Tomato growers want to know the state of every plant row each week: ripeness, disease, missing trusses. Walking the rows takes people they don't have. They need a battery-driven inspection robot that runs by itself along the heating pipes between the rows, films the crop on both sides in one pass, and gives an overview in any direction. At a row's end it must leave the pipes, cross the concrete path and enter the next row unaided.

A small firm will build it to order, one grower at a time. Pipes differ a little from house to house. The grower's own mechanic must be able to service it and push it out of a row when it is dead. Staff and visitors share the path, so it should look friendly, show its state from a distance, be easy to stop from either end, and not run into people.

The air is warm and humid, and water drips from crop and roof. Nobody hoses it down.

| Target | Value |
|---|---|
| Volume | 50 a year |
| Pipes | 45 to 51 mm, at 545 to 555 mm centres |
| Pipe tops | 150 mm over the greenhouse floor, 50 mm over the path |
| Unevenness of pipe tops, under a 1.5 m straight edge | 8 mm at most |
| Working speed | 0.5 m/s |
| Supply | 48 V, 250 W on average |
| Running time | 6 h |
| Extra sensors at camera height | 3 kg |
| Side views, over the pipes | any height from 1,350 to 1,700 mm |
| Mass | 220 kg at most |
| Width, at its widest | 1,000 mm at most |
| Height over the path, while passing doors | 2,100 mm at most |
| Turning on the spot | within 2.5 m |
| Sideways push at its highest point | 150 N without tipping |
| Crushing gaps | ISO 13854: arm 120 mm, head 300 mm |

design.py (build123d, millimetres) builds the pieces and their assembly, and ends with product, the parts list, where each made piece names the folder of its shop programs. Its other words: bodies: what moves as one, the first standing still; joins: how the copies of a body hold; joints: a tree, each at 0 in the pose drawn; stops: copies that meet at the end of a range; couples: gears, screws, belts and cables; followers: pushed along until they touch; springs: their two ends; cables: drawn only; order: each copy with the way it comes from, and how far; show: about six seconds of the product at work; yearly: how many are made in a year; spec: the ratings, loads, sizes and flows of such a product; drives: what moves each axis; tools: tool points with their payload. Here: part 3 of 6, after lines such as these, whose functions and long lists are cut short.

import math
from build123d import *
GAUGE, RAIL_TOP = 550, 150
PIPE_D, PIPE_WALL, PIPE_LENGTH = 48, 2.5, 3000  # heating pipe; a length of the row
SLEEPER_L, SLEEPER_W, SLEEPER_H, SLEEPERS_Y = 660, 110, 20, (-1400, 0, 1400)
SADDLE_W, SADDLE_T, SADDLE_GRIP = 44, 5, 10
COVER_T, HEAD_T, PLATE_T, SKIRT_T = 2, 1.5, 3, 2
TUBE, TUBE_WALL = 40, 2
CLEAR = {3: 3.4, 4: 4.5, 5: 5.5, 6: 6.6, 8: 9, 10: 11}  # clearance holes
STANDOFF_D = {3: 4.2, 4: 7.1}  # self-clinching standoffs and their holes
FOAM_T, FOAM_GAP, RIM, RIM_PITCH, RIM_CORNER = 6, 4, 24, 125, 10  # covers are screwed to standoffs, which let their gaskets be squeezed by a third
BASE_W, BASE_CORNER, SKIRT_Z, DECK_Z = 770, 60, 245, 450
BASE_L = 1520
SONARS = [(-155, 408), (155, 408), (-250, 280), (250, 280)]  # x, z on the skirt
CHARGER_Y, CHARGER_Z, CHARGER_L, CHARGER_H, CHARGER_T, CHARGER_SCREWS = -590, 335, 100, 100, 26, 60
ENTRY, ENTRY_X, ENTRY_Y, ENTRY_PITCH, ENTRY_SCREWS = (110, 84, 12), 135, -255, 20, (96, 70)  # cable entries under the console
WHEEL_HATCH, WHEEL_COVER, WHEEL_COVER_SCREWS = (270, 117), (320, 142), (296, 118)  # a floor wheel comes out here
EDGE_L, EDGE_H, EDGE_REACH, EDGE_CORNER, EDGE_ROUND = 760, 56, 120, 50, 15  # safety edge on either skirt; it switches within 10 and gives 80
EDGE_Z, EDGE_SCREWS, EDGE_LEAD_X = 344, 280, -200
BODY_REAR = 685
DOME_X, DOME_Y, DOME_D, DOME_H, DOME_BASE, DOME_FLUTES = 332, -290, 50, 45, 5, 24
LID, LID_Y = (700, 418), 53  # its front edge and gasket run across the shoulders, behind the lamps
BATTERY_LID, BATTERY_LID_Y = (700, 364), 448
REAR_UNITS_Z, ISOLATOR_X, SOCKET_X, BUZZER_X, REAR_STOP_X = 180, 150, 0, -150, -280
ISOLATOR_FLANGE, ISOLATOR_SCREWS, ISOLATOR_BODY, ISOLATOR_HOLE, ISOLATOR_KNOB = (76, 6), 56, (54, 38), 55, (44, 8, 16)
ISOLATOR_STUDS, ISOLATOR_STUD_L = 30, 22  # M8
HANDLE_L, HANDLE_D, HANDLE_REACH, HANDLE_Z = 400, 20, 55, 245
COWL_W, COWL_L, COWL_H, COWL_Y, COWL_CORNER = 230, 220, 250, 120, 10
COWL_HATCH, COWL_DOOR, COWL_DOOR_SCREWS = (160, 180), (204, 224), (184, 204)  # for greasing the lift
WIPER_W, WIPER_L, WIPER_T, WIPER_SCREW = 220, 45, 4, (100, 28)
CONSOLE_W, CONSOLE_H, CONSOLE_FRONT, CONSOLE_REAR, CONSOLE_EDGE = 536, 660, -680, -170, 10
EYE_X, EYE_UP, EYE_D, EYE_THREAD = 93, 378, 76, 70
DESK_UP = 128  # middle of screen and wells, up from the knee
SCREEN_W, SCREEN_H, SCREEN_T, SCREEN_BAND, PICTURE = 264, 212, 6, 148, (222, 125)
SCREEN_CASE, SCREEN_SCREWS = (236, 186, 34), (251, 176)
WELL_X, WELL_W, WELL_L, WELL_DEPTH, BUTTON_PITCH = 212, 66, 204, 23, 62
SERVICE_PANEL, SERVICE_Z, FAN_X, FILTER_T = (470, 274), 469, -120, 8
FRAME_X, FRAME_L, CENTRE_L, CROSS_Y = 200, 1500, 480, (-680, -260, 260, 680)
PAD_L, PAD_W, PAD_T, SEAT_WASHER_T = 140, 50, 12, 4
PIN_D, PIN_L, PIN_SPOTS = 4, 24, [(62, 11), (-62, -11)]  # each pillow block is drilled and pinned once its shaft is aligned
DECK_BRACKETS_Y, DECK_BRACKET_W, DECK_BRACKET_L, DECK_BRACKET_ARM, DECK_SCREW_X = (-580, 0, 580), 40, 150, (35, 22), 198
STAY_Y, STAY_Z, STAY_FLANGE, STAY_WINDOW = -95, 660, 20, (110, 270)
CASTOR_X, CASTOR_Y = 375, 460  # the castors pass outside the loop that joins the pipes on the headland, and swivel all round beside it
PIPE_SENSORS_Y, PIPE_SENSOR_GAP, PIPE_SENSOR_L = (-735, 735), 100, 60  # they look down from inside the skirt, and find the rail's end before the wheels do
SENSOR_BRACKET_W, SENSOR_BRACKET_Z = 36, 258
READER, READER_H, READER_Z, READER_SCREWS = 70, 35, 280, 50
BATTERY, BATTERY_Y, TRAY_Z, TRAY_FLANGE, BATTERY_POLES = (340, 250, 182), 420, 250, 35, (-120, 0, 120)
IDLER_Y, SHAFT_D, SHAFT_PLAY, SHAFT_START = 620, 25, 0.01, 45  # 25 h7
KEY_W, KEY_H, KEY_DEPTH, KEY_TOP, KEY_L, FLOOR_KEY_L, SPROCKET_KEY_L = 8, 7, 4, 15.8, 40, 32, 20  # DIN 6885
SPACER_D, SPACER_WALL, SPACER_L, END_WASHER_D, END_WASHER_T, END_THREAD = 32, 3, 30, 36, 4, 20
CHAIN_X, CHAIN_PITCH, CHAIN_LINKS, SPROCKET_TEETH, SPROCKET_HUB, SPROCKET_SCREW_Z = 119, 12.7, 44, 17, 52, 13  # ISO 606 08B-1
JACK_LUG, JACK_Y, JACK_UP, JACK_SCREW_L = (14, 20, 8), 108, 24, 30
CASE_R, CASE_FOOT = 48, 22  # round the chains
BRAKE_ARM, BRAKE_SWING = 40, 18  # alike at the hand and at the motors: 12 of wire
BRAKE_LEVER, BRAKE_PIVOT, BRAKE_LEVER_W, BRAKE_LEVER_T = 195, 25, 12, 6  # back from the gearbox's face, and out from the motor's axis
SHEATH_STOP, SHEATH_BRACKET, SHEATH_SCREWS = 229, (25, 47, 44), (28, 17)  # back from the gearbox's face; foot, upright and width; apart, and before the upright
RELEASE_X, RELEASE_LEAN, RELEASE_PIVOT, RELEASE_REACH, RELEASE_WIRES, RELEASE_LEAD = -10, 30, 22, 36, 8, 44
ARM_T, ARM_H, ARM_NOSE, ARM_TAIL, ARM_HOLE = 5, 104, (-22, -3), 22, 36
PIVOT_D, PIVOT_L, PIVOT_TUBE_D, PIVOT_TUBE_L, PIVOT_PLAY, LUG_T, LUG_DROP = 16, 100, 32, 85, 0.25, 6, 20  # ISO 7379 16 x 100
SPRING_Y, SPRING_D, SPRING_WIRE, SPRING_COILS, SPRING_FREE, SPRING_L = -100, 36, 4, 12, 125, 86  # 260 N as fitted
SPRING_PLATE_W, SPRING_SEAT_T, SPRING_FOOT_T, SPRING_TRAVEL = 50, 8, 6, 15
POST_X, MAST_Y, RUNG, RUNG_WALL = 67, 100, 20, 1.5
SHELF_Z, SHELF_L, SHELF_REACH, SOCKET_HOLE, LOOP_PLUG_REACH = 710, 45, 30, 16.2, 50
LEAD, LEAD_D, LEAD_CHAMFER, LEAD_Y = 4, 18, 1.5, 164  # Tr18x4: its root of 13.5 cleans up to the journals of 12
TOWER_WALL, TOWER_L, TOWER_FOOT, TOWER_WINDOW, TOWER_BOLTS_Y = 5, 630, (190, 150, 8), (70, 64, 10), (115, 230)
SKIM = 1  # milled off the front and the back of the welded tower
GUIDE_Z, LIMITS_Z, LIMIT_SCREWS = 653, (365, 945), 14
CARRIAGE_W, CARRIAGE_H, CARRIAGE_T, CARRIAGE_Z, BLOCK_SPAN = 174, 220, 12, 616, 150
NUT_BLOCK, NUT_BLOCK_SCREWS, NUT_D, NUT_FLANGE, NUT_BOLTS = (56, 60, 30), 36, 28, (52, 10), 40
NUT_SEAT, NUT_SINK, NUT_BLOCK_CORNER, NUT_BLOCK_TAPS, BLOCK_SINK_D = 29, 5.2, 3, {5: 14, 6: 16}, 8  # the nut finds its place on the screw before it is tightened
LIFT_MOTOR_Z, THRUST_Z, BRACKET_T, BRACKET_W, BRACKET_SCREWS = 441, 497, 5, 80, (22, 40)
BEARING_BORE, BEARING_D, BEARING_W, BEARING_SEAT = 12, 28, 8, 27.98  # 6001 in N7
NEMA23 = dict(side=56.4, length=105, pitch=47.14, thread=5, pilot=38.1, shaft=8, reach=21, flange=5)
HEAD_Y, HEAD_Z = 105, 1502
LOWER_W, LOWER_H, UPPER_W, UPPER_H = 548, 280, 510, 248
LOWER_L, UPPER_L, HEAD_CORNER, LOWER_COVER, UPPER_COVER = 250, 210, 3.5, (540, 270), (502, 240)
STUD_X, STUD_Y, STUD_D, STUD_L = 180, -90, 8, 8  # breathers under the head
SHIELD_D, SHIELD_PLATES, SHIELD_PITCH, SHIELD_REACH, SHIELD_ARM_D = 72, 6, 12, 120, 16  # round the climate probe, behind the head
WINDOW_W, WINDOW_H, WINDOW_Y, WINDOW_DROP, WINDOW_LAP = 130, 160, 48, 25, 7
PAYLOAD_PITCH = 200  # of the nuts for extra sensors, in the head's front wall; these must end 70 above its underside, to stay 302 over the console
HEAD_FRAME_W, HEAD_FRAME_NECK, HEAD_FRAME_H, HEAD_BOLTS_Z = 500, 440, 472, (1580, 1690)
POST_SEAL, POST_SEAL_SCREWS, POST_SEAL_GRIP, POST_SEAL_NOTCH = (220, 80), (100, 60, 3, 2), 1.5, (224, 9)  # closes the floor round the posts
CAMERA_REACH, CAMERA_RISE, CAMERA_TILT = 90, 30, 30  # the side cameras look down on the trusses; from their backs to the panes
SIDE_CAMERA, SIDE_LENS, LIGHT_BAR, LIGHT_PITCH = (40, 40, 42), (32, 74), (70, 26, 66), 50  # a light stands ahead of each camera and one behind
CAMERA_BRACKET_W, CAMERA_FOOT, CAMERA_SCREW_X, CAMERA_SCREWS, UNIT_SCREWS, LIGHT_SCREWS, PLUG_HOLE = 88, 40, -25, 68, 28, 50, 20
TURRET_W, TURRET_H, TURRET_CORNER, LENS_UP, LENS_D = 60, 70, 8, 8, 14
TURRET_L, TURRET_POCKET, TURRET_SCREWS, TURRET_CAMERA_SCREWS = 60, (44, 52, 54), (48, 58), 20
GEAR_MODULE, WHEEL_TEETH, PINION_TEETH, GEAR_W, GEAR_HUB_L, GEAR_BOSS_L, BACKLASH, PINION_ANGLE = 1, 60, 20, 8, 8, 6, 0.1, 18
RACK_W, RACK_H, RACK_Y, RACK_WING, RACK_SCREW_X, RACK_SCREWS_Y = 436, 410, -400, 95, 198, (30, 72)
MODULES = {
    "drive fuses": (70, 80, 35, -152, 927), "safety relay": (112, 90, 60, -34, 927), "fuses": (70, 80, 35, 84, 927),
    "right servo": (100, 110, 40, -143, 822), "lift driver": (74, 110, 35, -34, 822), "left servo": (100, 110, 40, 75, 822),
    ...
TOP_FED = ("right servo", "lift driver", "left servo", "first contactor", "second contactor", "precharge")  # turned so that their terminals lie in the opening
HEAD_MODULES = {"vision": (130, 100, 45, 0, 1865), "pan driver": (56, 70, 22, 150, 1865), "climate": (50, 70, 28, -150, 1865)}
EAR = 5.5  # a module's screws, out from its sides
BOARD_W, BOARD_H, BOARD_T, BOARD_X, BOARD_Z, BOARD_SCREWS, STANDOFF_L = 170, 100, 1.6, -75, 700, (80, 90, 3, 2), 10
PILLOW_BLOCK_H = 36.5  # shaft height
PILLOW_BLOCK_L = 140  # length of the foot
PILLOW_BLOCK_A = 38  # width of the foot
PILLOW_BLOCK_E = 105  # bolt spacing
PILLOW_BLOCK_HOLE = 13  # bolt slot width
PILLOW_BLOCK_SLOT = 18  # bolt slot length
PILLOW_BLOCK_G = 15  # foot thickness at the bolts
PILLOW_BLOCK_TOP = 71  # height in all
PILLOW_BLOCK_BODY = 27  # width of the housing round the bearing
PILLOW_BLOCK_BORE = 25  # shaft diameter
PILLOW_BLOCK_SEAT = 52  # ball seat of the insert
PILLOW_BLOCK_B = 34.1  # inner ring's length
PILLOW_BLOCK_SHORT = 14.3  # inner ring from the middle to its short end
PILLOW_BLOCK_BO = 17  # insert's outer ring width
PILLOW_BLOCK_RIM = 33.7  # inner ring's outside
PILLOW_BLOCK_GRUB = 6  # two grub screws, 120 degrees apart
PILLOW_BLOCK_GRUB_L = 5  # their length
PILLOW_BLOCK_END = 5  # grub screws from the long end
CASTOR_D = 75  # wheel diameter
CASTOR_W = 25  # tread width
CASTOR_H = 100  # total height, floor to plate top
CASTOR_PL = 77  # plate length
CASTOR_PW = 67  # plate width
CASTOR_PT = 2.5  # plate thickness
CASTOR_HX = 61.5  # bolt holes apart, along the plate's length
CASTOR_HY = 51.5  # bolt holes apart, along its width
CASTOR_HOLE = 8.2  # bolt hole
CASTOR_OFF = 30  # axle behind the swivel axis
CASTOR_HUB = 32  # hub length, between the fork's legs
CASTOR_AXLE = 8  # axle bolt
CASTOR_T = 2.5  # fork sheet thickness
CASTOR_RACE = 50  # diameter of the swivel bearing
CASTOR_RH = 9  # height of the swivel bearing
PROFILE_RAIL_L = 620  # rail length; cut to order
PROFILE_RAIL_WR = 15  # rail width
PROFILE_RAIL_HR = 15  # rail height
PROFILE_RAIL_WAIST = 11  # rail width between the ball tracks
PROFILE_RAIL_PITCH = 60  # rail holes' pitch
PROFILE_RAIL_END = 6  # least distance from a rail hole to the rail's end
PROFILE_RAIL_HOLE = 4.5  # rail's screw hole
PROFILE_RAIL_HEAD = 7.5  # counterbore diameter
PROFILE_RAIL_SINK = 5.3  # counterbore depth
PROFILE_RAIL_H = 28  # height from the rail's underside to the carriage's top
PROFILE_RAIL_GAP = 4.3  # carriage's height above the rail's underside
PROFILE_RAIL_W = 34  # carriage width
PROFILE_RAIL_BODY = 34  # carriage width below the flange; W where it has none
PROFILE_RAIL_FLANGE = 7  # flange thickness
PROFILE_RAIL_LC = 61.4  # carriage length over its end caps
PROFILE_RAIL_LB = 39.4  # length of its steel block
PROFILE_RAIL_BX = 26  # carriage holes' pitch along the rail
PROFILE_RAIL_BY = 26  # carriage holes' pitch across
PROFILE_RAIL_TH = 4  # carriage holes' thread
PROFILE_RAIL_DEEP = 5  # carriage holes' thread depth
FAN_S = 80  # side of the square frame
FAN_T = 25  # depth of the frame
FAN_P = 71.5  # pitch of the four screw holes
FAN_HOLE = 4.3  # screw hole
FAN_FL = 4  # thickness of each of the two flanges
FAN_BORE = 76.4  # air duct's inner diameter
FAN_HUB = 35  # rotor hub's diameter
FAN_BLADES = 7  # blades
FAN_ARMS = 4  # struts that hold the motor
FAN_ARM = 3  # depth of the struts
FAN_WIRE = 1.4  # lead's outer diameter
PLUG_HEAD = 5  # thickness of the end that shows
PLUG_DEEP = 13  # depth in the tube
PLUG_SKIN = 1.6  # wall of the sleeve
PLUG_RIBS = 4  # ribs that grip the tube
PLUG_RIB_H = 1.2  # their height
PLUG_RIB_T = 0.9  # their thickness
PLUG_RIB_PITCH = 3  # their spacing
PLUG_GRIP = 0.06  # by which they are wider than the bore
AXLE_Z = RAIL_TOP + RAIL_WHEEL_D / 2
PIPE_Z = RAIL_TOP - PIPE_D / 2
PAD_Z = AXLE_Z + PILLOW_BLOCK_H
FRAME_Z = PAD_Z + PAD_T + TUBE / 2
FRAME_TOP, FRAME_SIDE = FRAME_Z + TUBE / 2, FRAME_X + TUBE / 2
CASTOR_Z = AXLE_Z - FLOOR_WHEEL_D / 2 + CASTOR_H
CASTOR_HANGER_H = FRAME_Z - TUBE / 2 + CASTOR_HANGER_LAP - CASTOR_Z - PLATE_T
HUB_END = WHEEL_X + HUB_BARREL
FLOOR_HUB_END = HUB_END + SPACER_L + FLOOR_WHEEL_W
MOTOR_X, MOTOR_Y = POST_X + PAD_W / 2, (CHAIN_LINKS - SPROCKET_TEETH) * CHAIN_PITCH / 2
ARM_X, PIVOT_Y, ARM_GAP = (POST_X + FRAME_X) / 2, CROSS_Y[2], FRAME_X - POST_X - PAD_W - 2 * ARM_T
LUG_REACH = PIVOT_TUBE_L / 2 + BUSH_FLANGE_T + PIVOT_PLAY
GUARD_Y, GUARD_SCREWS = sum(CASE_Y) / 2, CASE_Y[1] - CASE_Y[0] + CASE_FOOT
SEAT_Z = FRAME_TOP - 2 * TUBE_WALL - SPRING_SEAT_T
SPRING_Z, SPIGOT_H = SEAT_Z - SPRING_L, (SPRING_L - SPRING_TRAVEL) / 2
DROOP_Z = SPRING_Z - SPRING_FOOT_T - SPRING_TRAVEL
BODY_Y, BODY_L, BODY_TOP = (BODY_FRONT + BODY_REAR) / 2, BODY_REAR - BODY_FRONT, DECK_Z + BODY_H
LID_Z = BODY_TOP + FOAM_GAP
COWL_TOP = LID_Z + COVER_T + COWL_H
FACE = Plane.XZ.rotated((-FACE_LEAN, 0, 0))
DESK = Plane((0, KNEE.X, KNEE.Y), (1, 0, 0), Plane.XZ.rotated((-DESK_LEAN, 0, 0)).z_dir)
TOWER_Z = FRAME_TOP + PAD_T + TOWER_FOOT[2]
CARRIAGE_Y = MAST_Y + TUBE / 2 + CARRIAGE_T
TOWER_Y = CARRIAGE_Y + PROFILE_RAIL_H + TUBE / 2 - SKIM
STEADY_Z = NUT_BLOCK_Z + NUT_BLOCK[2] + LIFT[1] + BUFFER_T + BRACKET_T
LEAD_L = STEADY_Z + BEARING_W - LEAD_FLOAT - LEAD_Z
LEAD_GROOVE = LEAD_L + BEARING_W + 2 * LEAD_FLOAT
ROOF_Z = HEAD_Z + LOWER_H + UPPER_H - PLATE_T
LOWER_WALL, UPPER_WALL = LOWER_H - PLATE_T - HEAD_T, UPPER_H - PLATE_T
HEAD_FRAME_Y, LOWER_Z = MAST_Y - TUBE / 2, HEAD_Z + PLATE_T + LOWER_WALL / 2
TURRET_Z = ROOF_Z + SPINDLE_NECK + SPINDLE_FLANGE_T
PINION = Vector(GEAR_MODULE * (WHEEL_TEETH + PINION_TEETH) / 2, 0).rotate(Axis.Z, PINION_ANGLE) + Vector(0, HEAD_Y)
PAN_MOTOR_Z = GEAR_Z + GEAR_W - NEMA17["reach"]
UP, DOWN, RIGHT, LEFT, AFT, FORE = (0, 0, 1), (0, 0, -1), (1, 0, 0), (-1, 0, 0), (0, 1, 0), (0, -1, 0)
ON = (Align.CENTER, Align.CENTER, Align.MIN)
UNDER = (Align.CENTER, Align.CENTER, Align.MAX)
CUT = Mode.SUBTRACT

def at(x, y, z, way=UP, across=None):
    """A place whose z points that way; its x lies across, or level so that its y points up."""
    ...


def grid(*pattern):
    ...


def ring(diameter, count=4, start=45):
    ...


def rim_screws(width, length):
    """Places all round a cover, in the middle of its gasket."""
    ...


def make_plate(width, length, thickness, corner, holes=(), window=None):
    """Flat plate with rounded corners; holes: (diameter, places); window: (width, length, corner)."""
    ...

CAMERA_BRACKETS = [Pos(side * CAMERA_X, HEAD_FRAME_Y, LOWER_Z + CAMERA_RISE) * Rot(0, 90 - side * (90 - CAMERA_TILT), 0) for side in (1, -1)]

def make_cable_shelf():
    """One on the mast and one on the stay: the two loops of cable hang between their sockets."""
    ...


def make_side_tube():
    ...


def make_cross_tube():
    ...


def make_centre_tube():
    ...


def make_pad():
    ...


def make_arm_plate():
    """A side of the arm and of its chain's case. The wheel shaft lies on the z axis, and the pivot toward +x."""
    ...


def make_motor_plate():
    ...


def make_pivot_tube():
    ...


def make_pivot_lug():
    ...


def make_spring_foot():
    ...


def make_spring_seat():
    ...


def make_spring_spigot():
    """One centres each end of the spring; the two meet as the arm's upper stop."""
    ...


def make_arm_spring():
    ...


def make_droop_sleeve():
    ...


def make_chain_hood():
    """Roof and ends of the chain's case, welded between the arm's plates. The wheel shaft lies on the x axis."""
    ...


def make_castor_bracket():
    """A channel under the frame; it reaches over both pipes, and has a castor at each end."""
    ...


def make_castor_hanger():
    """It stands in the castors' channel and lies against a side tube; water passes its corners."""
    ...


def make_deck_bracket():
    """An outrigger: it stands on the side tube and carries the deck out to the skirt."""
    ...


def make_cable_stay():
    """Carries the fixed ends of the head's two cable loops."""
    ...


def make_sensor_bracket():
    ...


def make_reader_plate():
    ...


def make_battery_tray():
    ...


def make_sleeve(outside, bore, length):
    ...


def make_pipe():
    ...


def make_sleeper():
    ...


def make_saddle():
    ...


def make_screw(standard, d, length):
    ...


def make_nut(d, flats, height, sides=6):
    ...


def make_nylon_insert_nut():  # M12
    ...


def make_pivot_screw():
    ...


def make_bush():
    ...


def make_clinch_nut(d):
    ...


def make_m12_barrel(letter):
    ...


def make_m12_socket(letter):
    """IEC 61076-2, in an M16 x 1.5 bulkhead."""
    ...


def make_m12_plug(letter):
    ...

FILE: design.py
def make_lead_screw():
    with BuildPart() as screw:
        Cylinder(LEAD_D / 2, LEAD_L, align=ON)
        chamfer(screw.edges().filter_by(GeomType.CIRCLE), LEAD_CHAMFER)  # its shoulders meet the inner rings only
        Cylinder((BEARING_BORE - SHAFT_PLAY) / 2, LEAD_GROOVE + 3, align=ON)  # g6, greased
        Cylinder(BEARING_BORE / 2, 2 * BEARING_W + 8, align=UNDER)
        Cylinder(5, 47, align=UNDER)
        with Locations((0, 0, LEAD_GROOVE)):  # DIN 471 groove
            Cylinder(BEARING_BORE, 1.1, align=ON, mode=CUT)
            Cylinder(5.75, 1.1, align=ON)
    return screw.part


def make_lead_nut():
    with BuildPart() as nut:
        Cylinder(NUT_FLANGE[0] / 2, NUT_FLANGE[1], align=ON)
        Cylinder(NUT_D / 2, 35, align=ON)
        Hole(LEAD_D / 2 + 0.05)
        with Locations([at(0, 0, 0, DOWN) * spot for spot in ring(NUT_BOLTS, start=0)]):
            CounterBoreHole(6 / 2, 9.5 / 2, NUT_SINK, NUT_FLANGE[1])
    return nut.part


def make_coupling():
    with BuildPart() as coupling:
        Cylinder(12.5, 30, align=ON)
        with Locations((0, 0, 11), (0, 0, 19)):
            Cylinder(12.5, 1.5, mode=CUT)
            Cylinder(10, 1.5)
        Hole(NEMA23["shaft"] / 2)
        with Locations((0, 0, 30)):
            Hole(5, 15)
    return coupling.part


# ---------------------------------------------------------------- Bought: controls, sensors and electronics


def make_operator(legend=False):
    """A 22 mm control: collar, threaded barrel and contacts."""
    with BuildPart() as body:
        Cylinder(15, 10, align=ON)
        fillet(body.edges().sort_by(Axis.Z)[-1], 1.5)
        Cylinder(11, 16, align=UNDER)
        Box(15, 15, 48, align=UNDER)
        with Locations((0, 0, 10)):
            Hole(11.5, 6)
        if legend:
            with BuildSketch():
                with Locations((0, 19)):
                    RectangleRounded(28, 14, 2)
            extrude(amount=1)
    return body.part


def make_button_cap():
    with BuildPart() as cap:
        with Locations((0, 0, 4)):
            Cylinder(11.4, 8, align=ON)
        fillet(cap.edges().sort_by(Axis.Z)[-1], 2)
    return cap.part


def make_grip(thickness, height):
    with BuildPart() as grip:
        with BuildSketch(Plane.XY.offset(4)):
            Circle(11.4)
        extrude(amount=7)
        with BuildSketch(Plane.XY.offset(11)):
            SlotOverall(22, thickness, rotation=60)
        extrude(amount=height)
    return grip.part


def make_mushroom(diameter, rim, crown):
    with BuildPart() as head:
        with BuildSketch(Plane.XZ):
            with BuildLine():
                Polyline((0, 16 + rim + crown), (0, 4), (11.4, 4), (11.4, 16), (diameter / 2, 16), (diameter / 2, 16 + rim))
                TangentArc((0, 16 + rim + crown), (diameter / 2, 16 + rim), tangent=(1, 0))
            make_face()
        revolve(axis=Axis.Z)
    return head.part


def make_lamp_base():
    with BuildPart() as base:
        Cylinder(DOME_D / 2 + 1, DOME_BASE, align=ON)
        fillet(base.edges().sort_by(Axis.Z)[-1], 1)
        Cylinder(11, 16, align=UNDER)
        Box(15, 15, 48, align=UNDER)
    return base.part


def make_dome():
    radius, wall = DOME_D / 2, DOME_H - DOME_D / 2
    with BuildPart() as dome:
        with BuildSketch(Plane.XZ):
            with BuildLine():
                Polyline((0, DOME_H), (0, DOME_BASE), (radius, DOME_BASE), (radius, wall))
                CenterArc((0, wall), radius, 0, 90)
            make_face()
        revolve(axis=Axis.Z)
        with PolarLocations(radius + 1.2, DOME_FLUTES, 180 / DOME_FLUTES):
            Cylinder(2.2, DOME_H, align=ON, mode=CUT)
    return dome.part


def make_handle():
    with BuildPart() as handle:
        with BuildLine(Plane.XZ) as path:
            FilletPolyline((-HANDLE_L / 2, 0), (-HANDLE_L / 2, HANDLE_REACH), (HANDLE_L / 2, HANDLE_REACH), (HANDLE_L / 2, 0), radius=25)
        with BuildSketch():
            with Locations((-HANDLE_L / 2, 0)):
                Circle(HANDLE_D / 2)
        sweep(path=path.wire())
        with GridLocations(HANDLE_L, 0, 2, 1):
            Hole(8 / 2, 16)
    return handle.part


def make_safety_edge():
    with BuildPart() as edge:
        with BuildSketch(Plane.XZ):
            Rectangle(EDGE_L, EDGE_REACH, align=(Align.CENTER, Align.MIN))
            fillet(vertices().group_by(Axis.Y)[-1], EDGE_CORNER)
        extrude(amount=EDGE_H / 2, both=True)
        fillet(edge.edges().filter_by(Axis.Y, reverse=True).filter_by(lambda e: e.center().Z > 1), EDGE_ROUND)
        with GridLocations(EDGE_SCREWS, 0, 3, 1):
            Hole(5 / 2, 10)
    return edge.part


def make_panel_unit(diameter, height):
    """Socket, buzzer or antenna on a 22 mm barrel."""
    with BuildPart() as unit:
        Cylinder(diameter / 2, height, align=ON)
        fillet(unit.edges().sort_by(Axis.Z)[-1], 3)
        Cylinder(11, 16, align=UNDER)
        Box(15, 15, 35, align=UNDER)
    return unit.part

def make_isolator():
    (side, flange), (body, depth), (knob, rise, grip) = ISOLATOR_FLANGE, ISOLATOR_BODY, ISOLATOR_KNOB
    with BuildPart() as switch:
        add(make_plate(side, side, flange, 8, [(CLEAR[5], grid(ISOLATOR_SCREWS, ISOLATOR_SCREWS, 2, 2))]))
        Cylinder(knob / 2, flange + rise, align=ON)
        with BuildSketch(Plane.XY.offset(flange + rise)):
            SlotOverall(knob - 2, 12, rotation=90)
        extrude(amount=grip)
        Cylinder(body / 2, depth, align=UNDER)
        with Locations((0, 0, -depth)):
            Box(2, body - 10, ISOLATOR_STUD_L, align=UNDER)  # a rib parts the two lugs
            with GridLocations(ISOLATOR_STUDS, 0, 2, 1):
                Cylinder(8 / 2, ISOLATOR_STUD_L, align=UNDER)
        with BuildSketch(Plane.XY.offset(-depth)):
            with GridLocations(ISOLATOR_STUDS, 0, 2, 1):
                RegularPolygon(13 / 2, 6, major_radius=False)
        extrude(amount=-6.5)
    return switch.part


def make_eye():
    with BuildPart() as eye:
        with BuildSketch(Plane.XZ):
            Polygon((0, -55), (26, -55), (EYE_THREAD / 2, -25), (EYE_THREAD / 2, 0), (EYE_D / 2, 0), (EYE_D / 2 - 1, 2), (33, 2), (29, -12), (0, -12), align=None)
        revolve(axis=Axis.Z)
    return eye.part


def make_eye_lens():
    with BuildPart() as lens:
        with BuildSketch(Plane.XZ):
            with BuildLine():
                Polyline((0, 7), (0, -12), (28, -12))
                TangentArc((0, 7), (28, -12), tangent=(1, 0))
            make_face()
        revolve(axis=Axis.Z)
    return lens.part


def make_screen_case():
    with BuildPart() as case:
        with BuildSketch():
            RectangleRounded(SCREEN_W, SCREEN_H, 3)
        extrude(amount=SCREEN_T)
        with BuildSketch():
            RectangleRounded(*SCREEN_CASE[:2], 4)
        extrude(amount=-SCREEN_CASE[2])
        with Locations((0, 0, SCREEN_T)):
            Box(SCREEN_W - 4, SCREEN_BAND, 2, align=UNDER, mode=CUT)
        with GridLocations(*SCREEN_SCREWS, 2, 2):
            Hole(4 / 2, SCREEN_T - 1)
    return case.part


def make_screen_frame():
    return make_plate(SCREEN_W - 4, SCREEN_BAND, 1.8, 0.5, window=(PICTURE[0] + 2, PICTURE[1] + 2, 0.5))


def make_screen_glass():
    return make_plate(*PICTURE, 1, 0.5)


def make_sonar():
    with BuildPart() as sonar:
        Cylinder(12, 2, align=ON)
        chamfer(sonar.edges().sort_by(Axis.Z)[-1], 1)
        Cylinder(9, 25, align=UNDER)
        with Locations((0, 0, 2)):
            Hole(7.5, 0.5)
    return sonar.part


def make_pipe_sensor():
    with BuildPart() as sensor:
        Cylinder(9, PIPE_SENSOR_L, align=ON)
        chamfer(sensor.edges().filter_by(GeomType.CIRCLE), 1)
    return sensor.part


def make_limit_switch():
    with BuildPart() as switch:
        with Locations((-14, 0)):
            Box(54, 18, 10, align=ON)
        with GridLocations(LIMIT_SCREWS, 0, 2, 1):
            Hole(CLEAR[3] / 2)
    return switch.part


def make_block(width, length, height, corner, thread, screws, lens=None):
    """A boxed unit that two screws hold from behind; lens: diameter and reach."""
    with BuildPart() as unit:
        with BuildSketch():
            RectangleRounded(width, length, corner)
        extrude(amount=height)
        fillet(unit.edges().group_by(Axis.Z)[-1], corner / 2)
        if lens:
            Cylinder(lens[0] / 2, lens[1], align=ON)
            with Locations((0, 0, lens[1])):
                Hole(lens[0] / 2 - 2, 2)
        with GridLocations(screws, 0, 2, 1):
            Hole(thread / 2, 3 * thread)
    return unit.part


def make_side_camera():
    socket = Rot(180, 0, 0) * make_m12_barrel("X")
    with BuildPart() as camera:
        add(make_block(*SIDE_CAMERA, 4, 3, UNIT_SCREWS, SIDE_LENS))
        add(socket)
    return camera.part


def make_stud(length):
    """Breather or climate probe: a sintered cap on a thread."""
    with BuildPart() as vent:
        with BuildSketch():
            RegularPolygon(6, 6, major_radius=False)
        extrude(amount=4)
        Cylinder(5.5, length, align=ON)
        Cylinder(STUD_D / 2, STUD_L, align=UNDER)
    return vent.part


def make_payload_plug():
    """Closes the hole for an extra sensor's cable."""
    with BuildPart() as plug:
        with BuildSketch():
            RegularPolygon(19 / 2, 6, major_radius=False)
        extrude(amount=5)
        Cylinder(16 / 2, 10, align=UNDER)
    return plug.part


def make_shield():
    """A stack of open dishes on three rods, under a closed one; it hangs from an arm that lies along -y."""
    outer, drop = SHIELD_D / 2, SHIELD_PLATES * SHIELD_PITCH
    with BuildPart() as shield:
        with BuildSketch(Plane.XZ):
            for k in range(SHIELD_PLATES + 1):
                inner, z = 14 if k else 0, -k * SHIELD_PITCH
                Polygon((inner, z), (inner, z - 2), (outer - 12, z - 2), (outer - 2, z - 14), (outer, z - 13), (outer - 11, z), align=None)
        revolve(axis=Axis.Z)
        with PolarLocations(19, 3):
            Cylinder(2, drop + 1, align=UNDER)
        with Locations((0, 0, -2)):
            Cylinder(12, SHIELD_ARM_D + 8, align=ON)
        with Locations(at(0, -SHIELD_REACH, SHIELD_ARM_D / 2 + 3, AFT)):
            Cylinder(SHIELD_ARM_D / 2, SHIELD_REACH, align=ON)
            Cylinder(12, 5, align=ON)
            Cylinder(16 / 2, 10, align=UNDER)  # M16 x 1.5
        with Locations((0, 0, -2)):
            Hole(STUD_D / 2, STUD_L + 2)
    return shield.part


def make_battery():
    with BuildPart() as pack:
        with BuildSketch():
            RectangleRounded(*BATTERY[:2], 8)
        extrude(amount=BATTERY[2])
        with Locations([(x, -BATTERY[1] / 4, BATTERY[2]) for x in BATTERY_POLES]):
            Cylinder(13, 12, align=ON)
        with BuildSketch(Plane.XZ.offset(-BATTERY[1] / 4)):  # handles
            with Locations([(side * BATTERY[0] / 4, BATTERY[2] - 1) for side in (1, -1)]):
                RectangleRounded(120, 80, 16)
                RectangleRounded(100, 60, 8, mode=CUT)
        extrude(amount=8, both=True)
    return pack.part


def make_module(width, height, depth, *_, fins=False, strips=(-1,)):
    """A boxed unit on two ears, with a terminal strip along the lower edge, or along both."""
    with BuildPart() as module:
        with BuildSketch():
            RectangleRounded(width, height, 2)
        extrude(amount=depth)
        with BuildSketch():
            SlotOverall(width + 2 * EAR + 10, 12)
            with GridLocations(width + 2 * EAR, 0, 2, 1):
                Circle(CLEAR[4] / 2, mode=CUT)
        extrude(amount=2)
        with Locations([(0, edge * (height / 2 - 8), depth) for edge in strips]):
            Box(width - 6, 12, 8, align=ON)
        if fins:
            with Locations((0, 10, depth)):
                with GridLocations(8, 0, int(width / 8) - 1, 1):
                    Box(4, height - 20, 10, align=UNDER, mode=CUT)
    return module.part


def make_fan_filter():
    with BuildPart() as guard:
        with BuildSketch():
            RectangleRounded(FAN_S + 4, FAN_S + 4, 5)
            with GridLocations(FAN_P, FAN_P, 2, 2):
                Circle(CLEAR[4] / 2, mode=CUT)
            with GridLocations(0, 8, 1, 7):
                SlotOverall(58, 5, mode=CUT)
        extrude(amount=FILTER_T)
    return guard.part


def make_pillow_block_housing():
    hub = PILLOW_BLOCK_TOP - PILLOW_BLOCK_H
    with BuildPart() as housing:
        with BuildSketch():
            RectangleRounded(PILLOW_BLOCK_L, PILLOW_BLOCK_A, 0.3 * PILLOW_BLOCK_A)
        extrude(amount=PILLOW_BLOCK_G)
        fillet(housing.edges().group_by(Axis.Z)[-1], 2)
        with BuildSketch(Plane.XZ):
            with Locations((0, PILLOW_BLOCK_H)):
                Circle(hub)
            Polygon((-1.12 * hub, 0.5 * PILLOW_BLOCK_G), (1.12 * hub, 0.5 * PILLOW_BLOCK_G), (hub, PILLOW_BLOCK_H), (-hub, PILLOW_BLOCK_H), align=None)
        extrude(amount=PILLOW_BLOCK_BODY / 2, both=True)
        split(bisect_by=Plane.XY)  # nothing hangs below the foot
        with Locations(Pos(0, 0, PILLOW_BLOCK_H) * Rot(0, 40, 0)):  # the grease nipple
            Cylinder(3.5, hub + 3, align=(Align.CENTER, Align.CENTER, Align.MIN))
            Cylinder(2.2, hub + 7, align=(Align.CENTER, Align.CENTER, Align.MIN))
        with Locations((0, 0, PILLOW_BLOCK_H)):
            Sphere(PILLOW_BLOCK_SEAT / 2 + 0.2, mode=Mode.SUBTRACT)  # the insert swivels in this seat
        with Locations((0, PILLOW_BLOCK_BODY / 2, PILLOW_BLOCK_H)):
            Box(PILLOW_BLOCK_BO + 0.6, PILLOW_BLOCK_BODY, PILLOW_BLOCK_SEAT + 0.4, mode=Mode.SUBTRACT)  # the insert goes in here, turned on edge
        Box(1.7 * hub, PILLOW_BLOCK_A - 14, 0.6 * PILLOW_BLOCK_G, mode=Mode.SUBTRACT)  # hollow below
        with BuildSketch():
            with Locations((-PILLOW_BLOCK_E / 2, 0), (PILLOW_BLOCK_E / 2, 0)):
                SlotOverall(PILLOW_BLOCK_SLOT, PILLOW_BLOCK_HOLE)
            with Locations(PIN_SPOTS):
                Circle(PIN_D / 2)
        extrude(amount=PILLOW_BLOCK_G, mode=Mode.SUBTRACT)
    return housing.part


def make_pillow_block_outer_ring():
    with BuildPart() as ring:
        Sphere(PILLOW_BLOCK_SEAT / 2)
        Cylinder(PILLOW_BLOCK_SEAT, PILLOW_BLOCK_BO, mode=Mode.INTERSECT)
        Cylinder(PILLOW_BLOCK_RIM / 2 + 0.05, PILLOW_BLOCK_BO, mode=Mode.SUBTRACT)
        with Locations((0, 0, -PILLOW_BLOCK_BO / 2), (0, 0, PILLOW_BLOCK_BO / 2)):
            Cylinder(0.2 * PILLOW_BLOCK_RIM + 0.3 * PILLOW_BLOCK_SEAT, 2.4, mode=Mode.SUBTRACT)  # the seals lie a little deep
    return Location((0, 0, PILLOW_BLOCK_H), (90, 0, 0)) * ring.part


INSERT = at(0, PILLOW_BLOCK_SHORT, PILLOW_BLOCK_H, FORE)
GRUBS = [INSERT * Rot(0, 0, turn) * at((SHAFT_D - SHAFT_PLAY) / 2, 0, PILLOW_BLOCK_B - PILLOW_BLOCK_END, RIGHT) for turn in (80, 200)]  # tips on the shaft


def make_pillow_block_inner_ring():
    with BuildPart() as ring:
        with Locations(INSERT):
            Cylinder(PILLOW_BLOCK_RIM / 2, PILLOW_BLOCK_B, align=ON)
        chamfer(ring.edges().filter_by(GeomType.CIRCLE), 0.6)
        with Locations(INSERT):
            Hole(PILLOW_BLOCK_BORE / 2)
        with Locations(GRUBS):
            Hole(PILLOW_BLOCK_GRUB / 2, PILLOW_BLOCK_GRUB_L)  # M6
    return ring.part


def make_castor_plate():
    with BuildPart() as plate:
        with Locations((0, 0, -CASTOR_PT / 2)):
            Box(CASTOR_PL, CASTOR_PW, CASTOR_PT)
        fillet(plate.edges().filter_by(Axis.Z), 2.5 * CASTOR_PT)
        with GridLocations(CASTOR_HX, CASTOR_HY, 2, 2):
            Hole(CASTOR_HOLE / 2)
        with Locations((0, 0, -CASTOR_PT)):  # upper ball race
            Cone(0.36 * CASTOR_RACE, 0.46 * CASTOR_RACE, 0.45 * CASTOR_RH, rotation=(180, 0, 0), align=(Align.CENTER, Align.CENTER, Align.MIN))
        floor = CASTOR_PT + CASTOR_RH + CASTOR_T
        with Locations((0, 0, -floor / 2 - 0.2)):  # king pin, riveted under the fork
            Cylinder(CASTOR_AXLE / 2 + 1, floor + 0.2)
        with Locations((0, 0, -floor - 0.2)):
            Cone(0.8 * CASTOR_AXLE + 1, 0.6 * CASTOR_AXLE, 0.3 * CASTOR_AXLE, rotation=(180, 0, 0), align=(Align.CENTER, Align.CENTER, Align.MIN))
        Cylinder(0.8 * CASTOR_AXLE, CASTOR_PT, mode=Mode.SUBTRACT)  # the pin's head lies sunk in the plate
    return plate.part


def make_castor_fork():
    top, axle = -CASTOR_PT - CASTOR_RH, CASTOR_D / 2 - CASTOR_H
    with BuildPart() as fork:
        with BuildSketch(Plane.YZ):  # bent sheet: a crown and two legs
            with Locations((0, top - CASTOR_H)):
                RectangleRounded(CASTOR_HUB + 2 * CASTOR_T, 2 * CASTOR_H, 2.5 * CASTOR_T)
                RectangleRounded(CASTOR_HUB, 2 * CASTOR_H - 2 * CASTOR_T, 1.5 * CASTOR_T, mode=Mode.SUBTRACT)
        extrude(amount=2 * CASTOR_D, both=True)
        with BuildSketch(Plane.XZ):  # outline from the side
            with Locations((-CASTOR_OFF, axle)):
                Circle(1.3 * CASTOR_AXLE)
            with Locations((0, top - CASTOR_RH / 2)):
                Rectangle(CASTOR_RACE, CASTOR_RH)
            make_hull()
        extrude(amount=CASTOR_D, both=True, mode=Mode.INTERSECT)
        with Locations((0, 0, top)):  # lower ball race
            Cone(CASTOR_RACE / 2, 0.46 * CASTOR_RACE, 0.5 * CASTOR_RH, align=(Align.CENTER, Align.CENTER, Align.MIN))
        with Locations((0, 0, top)):
            Cylinder(CASTOR_AXLE / 2 + 1.1, 3 * CASTOR_RH, mode=Mode.SUBTRACT)
        with Locations(Location((-CASTOR_OFF, 0, axle), (90, 0, 0))):
            Cylinder(CASTOR_AXLE / 2, CASTOR_HUB + 2 * CASTOR_T + 1.6 * CASTOR_AXLE)
        for side in (-1, 1):  # bolt head and nut
            with BuildSketch(Plane((-CASTOR_OFF, side * (CASTOR_HUB / 2 + CASTOR_T), axle), (1, 0, 0), (0, side, 0))):
                RegularPolygon(0.8 * CASTOR_AXLE, 6, major_radius=False)
            extrude(amount=0.65 * CASTOR_AXLE)
    return fork.part


def make_castor_wheel():
    with BuildPart() as wheel:
        with Locations(Location((-CASTOR_OFF, 0, CASTOR_D / 2 - CASTOR_H), (90, 0, 0))):
            Cylinder(CASTOR_D / 2, CASTOR_W)
        fillet(wheel.edges().filter_by(GeomType.CIRCLE), 0.16 * CASTOR_W)
        for side in (-1, 1):
            with Locations(Location((-CASTOR_OFF, side * CASTOR_W / 2, CASTOR_D / 2 - CASTOR_H), (90, 0, 0))):
                Cylinder(0.38 * CASTOR_D, 0.06 * CASTOR_W, mode=Mode.SUBTRACT)  # the rim lies in from the tread
                Cylinder(0.33 * CASTOR_D, 0.6 * CASTOR_W, mode=Mode.SUBTRACT)
        with Locations(Location((-CASTOR_OFF, 0, CASTOR_D / 2 - CASTOR_H), (90, 0, 0))):
            Cylinder(0.9 * CASTOR_AXLE + 2, CASTOR_HUB - 0.4)
            Cylinder(CASTOR_AXLE / 2 + 0.1, 2 * CASTOR_HUB, mode=Mode.SUBTRACT)
    return wheel.part


def profile_rail_helper(length, play):  # the rail's section, grown by the play, drawn along x
    w, n, h = PROFILE_RAIL_WR / 2 + play, PROFILE_RAIL_WAIST / 2 + play, PROFILE_RAIL_HR
    with BuildPart() as bar:
        with BuildSketch(Plane.YZ):
            with BuildLine():
                Polyline((0, -play), (w, -play), (w, h * 0.45), (n, h * 0.58), (n, h * 0.68), (w, h * 0.8), (w, h * 0.95 + play), (w - h * 0.05, h + play), (0, h + play), close=True)
            make_face()
            mirror(about=Plane.YZ)
        extrude(amount=length / 2, both=True)
    return bar.part


def make_profile_rail_rail():
    count = int((PROFILE_RAIL_L - 2 * PROFILE_RAIL_END) // PROFILE_RAIL_PITCH) + 1
    with BuildPart() as rail:
        add(profile_rail_helper(PROFILE_RAIL_L, 0))
        with Locations((0, 0, PROFILE_RAIL_HR)):
            with GridLocations(PROFILE_RAIL_PITCH, 1, count, 1):
                CounterBoreHole(PROFILE_RAIL_HOLE / 2, PROFILE_RAIL_HEAD / 2, PROFILE_RAIL_SINK)
    return rail.part


def make_profile_rail_carriage():
    with BuildPart() as carriage:
        with Locations((0, 0, PROFILE_RAIL_H)):
            Box(PROFILE_RAIL_LB, PROFILE_RAIL_BODY, PROFILE_RAIL_H - PROFILE_RAIL_GAP, align=(Align.CENTER, Align.CENTER, Align.MAX))
            Box(PROFILE_RAIL_LB, PROFILE_RAIL_W, PROFILE_RAIL_FLANGE, align=(Align.CENTER, Align.CENTER, Align.MAX))
        chamfer(carriage.edges().filter_by(Axis.X).group_by(Axis.Z)[-1], PROFILE_RAIL_H * 0.02)
        with Locations((0, 0, PROFILE_RAIL_GAP)):  # the plastic end caps, a little smaller than the block
            Box(PROFILE_RAIL_LC, PROFILE_RAIL_BODY * 0.97, (PROFILE_RAIL_H - PROFILE_RAIL_GAP) * 0.95, align=(Align.CENTER, Align.CENTER, Align.MIN))
        with Locations((PROFILE_RAIL_LC / 2 - PROFILE_RAIL_H * 0.04, 0, PROFILE_RAIL_GAP), (PROFILE_RAIL_H * 0.04 - PROFILE_RAIL_LC / 2, 0, PROFILE_RAIL_GAP)):  # the line between cap and end seal
            Box(0.3, PROFILE_RAIL_W, PROFILE_RAIL_H, align=(Align.CENTER, Align.CENTER, Align.MIN), mode=Mode.SUBTRACT)
            Box(0.3, PROFILE_RAIL_BODY * 0.94, (PROFILE_RAIL_H - PROFILE_RAIL_GAP) * 0.92, align=(Align.CENTER, Align.CENTER, Align.MIN))
        add(profile_rail_helper(PROFILE_RAIL_LC, 0.15), mode=Mode.SUBTRACT)
        with Locations((0, 0, PROFILE_RAIL_H - PROFILE_RAIL_DEEP / 2)):
            with GridLocations(PROFILE_RAIL_BX, PROFILE_RAIL_BY, 2, 2):
                Cylinder(PROFILE_RAIL_TH / 2, PROFILE_RAIL_DEEP, mode=Mode.SUBTRACT)
    return carriage.part


def make_fan_frame():
    with BuildPart() as frame:
        with BuildSketch(Plane.XY, Plane.XY.offset(FAN_T - FAN_FL)):
            RectangleRounded(FAN_S, FAN_S, (FAN_S - FAN_P) * 0.42)
        extrude(amount=FAN_FL)
        with Locations((0, 0, FAN_T / 2)):
            Cylinder(FAN_S / 2 - 0.2, FAN_T)
            Cylinder(FAN_BORE / 2, FAN_T, mode=Mode.SUBTRACT)
        with Locations((0, 0, FAN_ARM / 2)):
            Cylinder(FAN_HUB / 2, FAN_ARM)  # motor's base, with the circuit board inside
        reach = (FAN_BORE + 1 - FAN_HUB) / 2 + 1
        for k in range(FAN_ARMS):
            with Locations(Location((0, 0, 0), (0, 0, 360 / FAN_ARMS * k - 90)) * Location((FAN_HUB / 2 - 1 + reach / 2, 0, FAN_ARM / 2))):
                Box(reach, 2 * FAN_WIRE + 1.4, FAN_ARM)
        with Locations(*[(x, y, FAN_T / 2) for x in (-FAN_P / 2, FAN_P / 2) for y in (-FAN_P / 2, FAN_P / 2)]):
            Cylinder(FAN_HOLE / 2, FAN_T, mode=Mode.SUBTRACT)
        with Locations((0, -FAN_HUB / 2 + 1 - FAN_S / 2, FAN_WIRE / 2)):
            Box(2 * FAN_WIRE + 0.1, FAN_S, FAN_WIRE + 0.1, mode=Mode.SUBTRACT)  # the leads' channel, out through the flange
    return frame.part


def make_fan_rotor():
    low, high = FAN_ARM + 0.4, FAN_T - 0.5
    tall, tip = high - low - 0.8, FAN_BORE / 2 - 0.012 * FAN_S - 0.1
    with BuildPart() as blade:
        for r, lean in ((FAN_HUB / 2 - 0.6, 48), (tip + 2, 28)):
            c, s = math.cos(math.radians(lean)), math.sin(math.radians(lean))
            half = tall / s / 2 * 0.94
            with BuildSketch(Plane((r, 0, (low + high) / 2), (0, c, s), (1, 0, 0))):
                with BuildLine():
                    ThreePointArc((-half, 0), (0, half * 0.14 + 0.5 + FAN_S / 150), (half, 0))
                    ThreePointArc((half, 0), (0, half * 0.14), (-half, 0))
                make_face()
        loft()
        with Locations((0, 0, (low + high) / 2)):
            Cylinder(tip, high - low, mode=Mode.INTERSECT)
    with BuildPart() as rotor:
        with Locations((0, 0, (low + high) / 2)):
            Cylinder(FAN_HUB / 2, high - low)
        fillet(rotor.edges().group_by(Axis.Z)[-1], FAN_HUB * 0.04)
        for k in range(FAN_BLADES):
            add(blade.part.rotate(Axis.Z, 360 / FAN_BLADES * k))
    return rotor.part


def make_tube_plug():
    """Its ribs are drawn as the tube bends them."""
    bore = TUBE - 2 * TUBE_WALL
    sleeve = bore - 2 * PLUG_RIB_H
    with BuildPart() as plug:
        with BuildSketch():
            RectangleRounded(TUBE, TUBE, 2 * TUBE_WALL)
        extrude(amount=PLUG_HEAD)
        fillet(plug.faces().sort_by(Axis.Z)[-1].edges(), TUBE_WALL)
        with BuildSketch():
            RectangleRounded(sleeve, sleeve, TUBE_WALL - PLUG_RIB_H)
        extrude(amount=-PLUG_DEEP)
        with BuildSketch(*(Plane.XY.offset(-PLUG_RIB_PITCH * (k + 1)) for k in range(PLUG_RIBS))):
            RectangleRounded(bore + PLUG_GRIP, bore + PLUG_GRIP, TUBE_WALL + PLUG_GRIP / 2)
        extrude(amount=PLUG_RIB_T)
        Box(sleeve - 2 * PLUG_SKIN, sleeve - 2 * PLUG_SKIN, PLUG_DEEP, align=(Align.CENTER, Align.CENTER, Align.MAX), mode=CUT)
    return plug.part


# ---------------------------------------------------------------- Places

SIDES = [Location(), Rot(0, 0, 180)]  # the left drive is the right one turned round
DRIVES = [side * at(0, 0, AXLE_Z, RIGHT, UP) for side in SIDES]  # z runs outward along the shaft, x through its keyways
WHEELS = DRIVES + [Pos(0, y, 0) * drive for y in (-IDLER_Y, IDLER_Y) for drive in DRIVES]
WHEEL_ENDS = [wheel * Pos(0, 0, FLOOR_HUB_END if k < 2 else HUB_END) for k, wheel in enumerate(WHEELS)]
STANDING = [side * at(x, 0, AXLE_Z - PILLOW_BLOCK_H, UP, FORE) for x in (FRAME_X, POST_X) for side in SIDES]  # on the arms
SEATS = STANDING[:2] + [Pos(0, y, 0) * side * at(FRAME_X, 0, PAD_Z, DOWN, AFT) for y in (-IDLER_Y, IDLER_Y) for side in SIDES] + STANDING[2:]
SEAT_BOLTS = [seat * spot * Pos(0, 0, PILLOW_BLOCK_G) for seat in SEATS for spot in grid(PILLOW_BLOCK_E, 0, 2, 1)]
ARMS = [side * at(ARM_X, 0, AXLE_Z, RIGHT) for side in SIDES]  # midway between an arm's plates
PIVOTS = [arm * Pos(PIVOT_Y, 0) for arm in ARMS]
SPRINGS = [side * Pos(ARM_X, SPRING_Y) for side in SIDES]
DROOP_STOPS = [spring * at(0, 0, DROOP_Z, DOWN) for spring in SPRINGS]
MOTORS = [side * at(MOTOR_X, MOTOR_Y, AXLE_Z, RIGHT) for side in SIDES]
MOTOR_SHAFTS = [side * at(0, MOTOR_Y, AXLE_Z, RIGHT, UP) * Rot(0, 0, -180 / SPROCKET_TEETH) for side in SIDES]
BRAKES = [motor * Pos(BRAKE_PIVOT, 0, -BRAKE_LEVER) for motor in MOTORS]
SHEATH_STOPS = [motor * at(BRAKE_PIVOT + BRAKE_ARM, 0, -SHEATH_STOP, DOWN) for motor in MOTORS]
JACKS = [side * at(MOTOR_X - JACK_LUG[0] / 2, JACK_Y, AXLE_Z + JACK_UP, FORE) for side in SIDES]
CASES = [side * Pos(ARM_X, 0, AXLE_Z) for side in SIDES]
GUARDS = [case * at(0, GUARD_Y, -CASE_R, DOWN) for case in CASES]
GUARD_SPOTS = [guard * spot for guard in GUARDS for spot in grid(0, GUARD_SCREWS, 1, 2)]
CASTOR_HANGERS = [at(side * FRAME_SIDE, y, CASTOR_Z + PLATE_T + CASTOR_HANGER_H / 2, (side, 0, 0)) for y in (-CASTOR_Y, CASTOR_Y) for side in (1, -1)]
CASTORS = [at(side * CASTOR_X, y, CASTOR_Z, UP, FORE) for y in (-CASTOR_Y, CASTOR_Y) for side in (1, -1)]  # they trail
CASTOR_BOLTS = [place * spot for place in CASTORS for spot in grid(CASTOR_HX, CASTOR_HY, 2, 2)]
FLOOR_VIEW = at(0, -CASTOR_Y, CASTOR_Z, DOWN)
DECK_SEATS = [(side, y) for side in (1, -1) for y in DECK_BRACKETS_Y]
ENTRIES = [Pos(side * ENTRY_X, ENTRY_Y, DECK_Z - COVER_T) for side in (1, -1)]
ENTRY_SPOTS = [entry * spot for entry in ENTRIES for spot in grid(*ENTRY_SCREWS, 2, 2)]
SHELVES = [Pos(0, STAY_Y + SHELF_L / 2, STAY_Z), Pos(0, HEAD_FRAME_Y - SHELF_L / 2, SHELF_Z) * SIDES[1]]
LOOP_ENDS = [at(side * POST_X, y, z, DOWN) for y, z in ((STAY_Y + SHELF_REACH, STAY_Z), (HEAD_FRAME_Y - SHELF_REACH, SHELF_Z)) for side in (1, -1)]
DATA_ENDS, SUPPLY_ENDS = LOOP_ENDS[::2], LOOP_ENDS[1::2]
TOWER_SPOTS = [Pos(0, y, TOWER_Z) * spot for y in TOWER_BOLTS_Y for spot in grid(PILLOW_BLOCK_E, 0, 2, 1)]
SONAR_PLACES = [side * at(x, -BASE_L / 2, z, FORE) for side in SIDES for x, z in SONARS]
CHARGER = at(-BASE_W / 2, CHARGER_Y, CHARGER_Z, LEFT)
WHEEL_COVERS = [side * at(BASE_W / 2, 0, SKIRT_Z + WHEEL_COVER[1] / 2, RIGHT) for side in SIDES]
WHEEL_COVER_SPOTS = [cover * spot for cover in WHEEL_COVERS for spot in grid(*WHEEL_COVER_SCREWS, 2, 2)]
EDGES = [side * at(0, BASE_L / 2, EDGE_Z, AFT) for side in SIDES]  # rear and front
BODY, CONSOLE = Pos(0, BODY_Y, DECK_Z), Pos(0, CONSOLE_FRONT, DECK_Z)
SCREEN = CONSOLE * Location(DESK) * Pos(0, DESK_UP)
WELLS = [SCREEN * Pos(side * WELL_X, 0, -WELL_DEPTH) for side in (-1, 1)]
BUTTONS = [well * Pos(0, up * BUTTON_PITCH) for well in WELLS for up in (1, 0, -1)]  # left well downward, then the right
EYES = [CONSOLE * Location(FACE) * Pos(side * EYE_X, EYE_UP) for side in (1, -1)]
DOMES = [Pos(side * DOME_X, DOME_Y, BODY_TOP) for side in (1, -1)]
ISOLATOR, SOCKET, BUZZER, REAR_STOP = (at(x, BODY_REAR, DECK_Z + REAR_UNITS_Z, AFT) for x in (ISOLATOR_X, SOCKET_X, BUZZER_X, REAR_STOP_X))
ISOLATOR_SPOTS = [ISOLATOR * spot for spot in grid(ISOLATOR_SCREWS, ISOLATOR_SCREWS, 2, 2)]
HANDLE = at(0, BODY_REAR, DECK_Z + HANDLE_Z, AFT)
HANDLE_SPOTS = [HANDLE * spot for spot in grid(HANDLE_L, 0, 2, 1)]
RELEASE = at(RELEASE_X, BODY_REAR + HANDLE_REACH, DECK_Z + HANDLE_Z, FORE) * Rot(RELEASE_LEAN, 0, 0)
ANTENNA = Pos(0, BATTERY_LID_Y, LID_Z + COVER_T)
SERVICE = at(0, CONSOLE_REAR, DECK_Z + SERVICE_Z, AFT)
FAN, OUTLET = (SERVICE * Pos(x, 0, FOAM_GAP) for x in (FAN_X, -FAN_X))
FAN_SPOTS, OUTLET_SPOTS = ([place * spot for spot in grid(FAN_P, FAN_P, 2, 2)] for place in (FAN, OUTLET))
LIDS = [Pos(0, y, BODY_TOP) for y in (LID_Y, BATTERY_LID_Y)]
LID_SPOTS = [lid * spot for lid, size in zip(LIDS, (LID, BATTERY_LID)) for spot in rim_screws(*size)]
COWL_HALVES = [Pos(0, COWL_Y, LID_Z + COVER_T) * side for side in SIDES]
DOORS = [half * at(0, -COWL_L / 2, COWL_H / 2, FORE) for half in COWL_HALVES]
DOOR_SPOTS = [door * spot for door in DOORS for spot in grid(*COWL_DOOR_SCREWS, 2, 2)]
WIPER_SPOTS = [Pos(0, MAST_Y, COWL_TOP) * spot for spot in grid(2 * WIPER_SCREW[0], 2 * WIPER_SCREW[1], 2, 2)]
RACK = {name: at(x, RACK_Y + PLATE_T, z, AFT) * SIDES[name in TOP_FED] for name, (*_, x, z) in MODULES.items()}
SHELF = {name: at(x, HEAD_FRAME_Y, z, AFT) for name, (*_, x, z) in HEAD_MODULES.items()}
BOARD = at(BOARD_X, RACK_Y + STANDOFF_L, BOARD_Z, AFT)
GUIDES = [at(side * POST_X, TOWER_Y - TUBE / 2 + SKIM, GUIDE_Z, FORE, UP) for side in (1, -1)]
CARRIAGE = at(0, CARRIAGE_Y, CARRIAGE_Z, FORE)
LIMITS = [at(POST_X + TUBE / 2, TOWER_Y, z, RIGHT) for z in LIMITS_Z]
LEAD_AXIS = Pos(0, LEAD_Y)
HOUSINGS = [LEAD_AXIS * Pos(0, 0, THRUST_Z), LEAD_AXIS * Pos(0, 0, STEADY_Z), at(0, HEAD_Y, ROOF_Z, DOWN)]
BEARINGS = [HOUSINGS[k] * Pos(0, 0, z) for k, z in ((0, 0), (0, BEARING_W), (1, BEARING_W), (2, 0), (2, BEARING_W))]
HEAD_COVERS = [at(0, HEAD_Y + LOWER_L / 2, LOWER_Z, AFT), at(0, HEAD_Y + UPPER_L / 2, ROOF_Z - UPPER_WALL / 2, AFT)]
HEAD_SPOTS = [cover * spot for cover, size in zip(HEAD_COVERS, (LOWER_COVER, UPPER_COVER)) for spot in rim_screws(*size)]
STUDS = [at(side * STUD_X, HEAD_Y + STUD_Y, HEAD_Z, DOWN) for side in (1, -1)]
PAYLOAD = at(0, HEAD_Y - LOWER_L / 2, LOWER_Z, FORE)
PAYLOAD_SPOTS = [PAYLOAD * spot for spot in grid(PAYLOAD_PITCH, PAYLOAD_PITCH, 2, 2)]

HEAD_BOLT_SPOTS = [(side * POST_X, z) for side in (1, -1) for z in HEAD_BOLTS_Z]
SHIELD = Pos(0, HEAD_Y + LOWER_L / 2 + FOAM_GAP + COVER_T + SHIELD_REACH, LOWER_Z - SHIELD_ARM_D / 2 - 3)
POST_SEAL_SPOTS = [Pos(0, MAST_Y, HEAD_Z) * spot for spot in grid(*POST_SEAL_SCREWS)]
WINDOWS = [at(side * (LOWER_W / 2 - HEAD_T), HEAD_Y + WINDOW_Y, LOWER_Z - WINDOW_DROP, (-side, 0, 0)) for side in (1, -1)]
HOODS = [window * Pos(0, WINDOW_DROP + CAMERA_RISE - CAMERA_REACH * math.sin(math.radians(CAMERA_TILT)), PLATE_T) for window in WINDOWS]
CAMERAS = [bracket * at(0, HEAD_Y + WINDOW_Y - HEAD_FRAME_Y, 0, RIGHT) for bracket in CAMERA_BRACKETS]
LIGHTS = [camera * Pos(aft * LIGHT_PITCH, 0) * Rot(0, 0, 90) for camera in CAMERAS for aft in (1, -1)]
PAN_MOTOR = Pos(PINION.X, PINION.Y, PAN_MOTOR_Z)
PINION_TURN = Rot(0, 0, 180 / PINION_TEETH)
TURRET = at(0, HEAD_Y + TURRET_L / 2, TURRET_Z + TURRET_H / 2, FORE)
FLIP = Rot(180, 0, 0)
SQUEEZE = (FOAM_GAP - FOAM_T) / 2  # foam reaches this far into each face that presses it


def behind(place, depth):
    """The far face of a wall that thick, looking away from it."""
    return place * Pos(0, 0, -depth) * FLIP


def lay(piece, places, up=0):
    return [place * Pos(0, 0, up) * piece for place in places]


def keyways(shafts, along):
    return [shaft * at(SHAFT_D / 2 - KEY_DEPTH, 0, along, RIGHT, UP) for shaft in shafts]


def cap(d, length):
    return make_screw("ISO4762", d, length)


def button_head(d, length):
    return make_screw("ISO7380", d, length)


if __name__ == "__main__":
    operator, labelled = make_operator(), make_operator(legend=True)
    standoff = make_sleeve(STANDOFF_D[4], 4, COVER_T + FOAM_GAP)
    assembly = Compound(children=[
        *lay(make_pipe(), [side * at(GAUGE / 2, PIPE_LENGTH / 2, PIPE_Z, FORE, DOWN) for side in SIDES]),  # Rail pipe
        *lay(make_sleeper(), [Pos(0, y) for y in SLEEPERS_Y]),  # Rail sleeper
        *lay(make_saddle(), [at(side * GAUGE / 2, y + SADDLE_T / 2, SLEEPER_H, FORE) for y in SLEEPERS_Y for side in (1, -1)]),  # Rail saddle
        *lay(make_side_tube(), [at(side * FRAME_X, 0, FRAME_Z, FORE) for side in (1, -1)]),  # Side tube
        *lay(make_tube_plug(), [at(side * FRAME_X, end * FRAME_L / 2, FRAME_Z, (0, end, 0)) for end in (-1, 1) for side in (1, -1)]),  # Tube plug
        *lay(make_cross_tube(), [at(0, y, FRAME_Z, RIGHT) for y in CROSS_Y]),  # Cross tube
        *lay(make_centre_tube(), [at(side * POST_X, 0, FRAME_Z, FORE) for side in (1, -1)]),  # Centre tube
        *lay(make_pad(), SEATS + [Pos(0, y, FRAME_TOP + PAD_T) for y in TOWER_BOLTS_Y], -PAD_T),  # Pad
        *lay(make_motor_plate(), ARMS, -ARM_GAP / 2 - ARM_T),  # Motor plate
        *lay(make_arm_plate(), ARMS, ARM_GAP / 2),  # Arm plate
        *lay(make_chain_hood(), CASES),  # Chain hood
        *lay(make_pivot_tube(), PIVOTS),  # Pivot tube
        *lay(make_bush(), [pivot * end for pivot in PIVOTS for end in (Location(), FLIP)], PIVOT_TUBE_L / 2),  # Pivot bush
        *lay(make_pivot_lug(), [pivot * Pos(0, 0, z) for pivot in PIVOTS for z in (LUG_REACH, -LUG_REACH - LUG_T)]),  # Pivot lug
        *lay(make_pivot_screw(), PIVOTS, LUG_REACH + LUG_T),  # Pivot screw
        *lay(make_sleeve(24, 13, 2.5), [behind(pivot, PIVOT_L - LUG_REACH - LUG_T) for pivot in PIVOTS]),  # Pivot washer
        *lay(make_nylon_insert_nut(), [behind(pivot, PIVOT_L - LUG_REACH - LUG_T) for pivot in PIVOTS], 2.5),  # Pivot nut
        *lay(make_spring_foot(), SPRINGS, SPRING_Z - SPRING_FOOT_T),  # Spring foot
        *lay(make_spring_seat(), SPRINGS, SEAT_Z),  # Spring seat
        *lay(make_spring_spigot(), [spring * Pos(0, 0, z) for z in (SPRING_Z, SEAT_Z - SPIGOT_H) for spring in SPRINGS]),  # Spring spigot
        *lay(make_arm_spring(), SPRINGS, SPRING_Z),  # Arm spring
        *lay(make_droop_sleeve(), SPRINGS, DROOP_Z),  # Droop sleeve
        *lay(cap(8, 120), DROOP_STOPS, END_WASHER_T),  # Droop screw
        Pos(0, STAY_Y, FRAME_TOP) * make_cable_stay(),  # Cable stay-1
        *lay(make_cable_shelf(), SHELVES),  # Cable shelf
        *lay(make_m12_socket("T"), SUPPLY_ENDS),  # Loop socket
        *lay(make_m12_plug("T"), SUPPLY_ENDS),  # Loop plug
        *lay(make_m12_socket("X"), DATA_ENDS),  # Data socket
        *lay(make_m12_plug("X"), DATA_ENDS + [camera * FLIP for camera in CAMERAS]),  # Data plug
        *lay(make_nut(16, 19, 4), [behind(end, PLATE_T) for end in LOOP_ENDS] + [behind(HEAD_COVERS[0], -FOAM_GAP), behind(PAYLOAD, HEAD_T)]),  # Bulkhead nut
        *lay(make_castor_bracket(), [Pos(0, y, CASTOR_Z) for y in (-CASTOR_Y, CASTOR_Y)]),  # Castor bracket
        *lay(make_castor_hanger(), CASTOR_HANGERS),  # Castor hanger
        *lay(make_deck_bracket(), [at(side * FRAME_SIDE, y, DECK_Z - COVER_T, UP, (side, 0, 0)) for side, y in DECK_SEATS]),  # Deck bracket
        *lay(make_clinch_nut(6), [at(side * DECK_SCREW_X, y, DECK_Z - COVER_T - PLATE_T, DOWN) for side, y in DECK_SEATS]),  # Deck bracket nut
        *lay(make_sensor_bracket(), [Pos(FRAME_SIDE, y, SENSOR_BRACKET_Z) for y in PIPE_SENSORS_Y]),  # Sensor bracket
        Pos(0, 0, READER_Z) * make_reader_plate(),  # Reader plate-1
        Pos(0, BATTERY_Y, TRAY_Z) * make_battery_tray(),  # Battery tray-1
        *lay(make_pillow_block_housing(), SEATS),  # Pillow block housing
        *lay(make_pillow_block_outer_ring(), SEATS),  # Pillow block outer ring
        *lay(make_pillow_block_inner_ring(), SEATS),  # Pillow block inner ring
        *lay(make_screw("ISO4026", PILLOW_BLOCK_GRUB, PILLOW_BLOCK_GRUB_L), [seat * grub for seat in SEATS for grub in GRUBS], PILLOW_BLOCK_GRUB_L),  # Pillow block grub screw
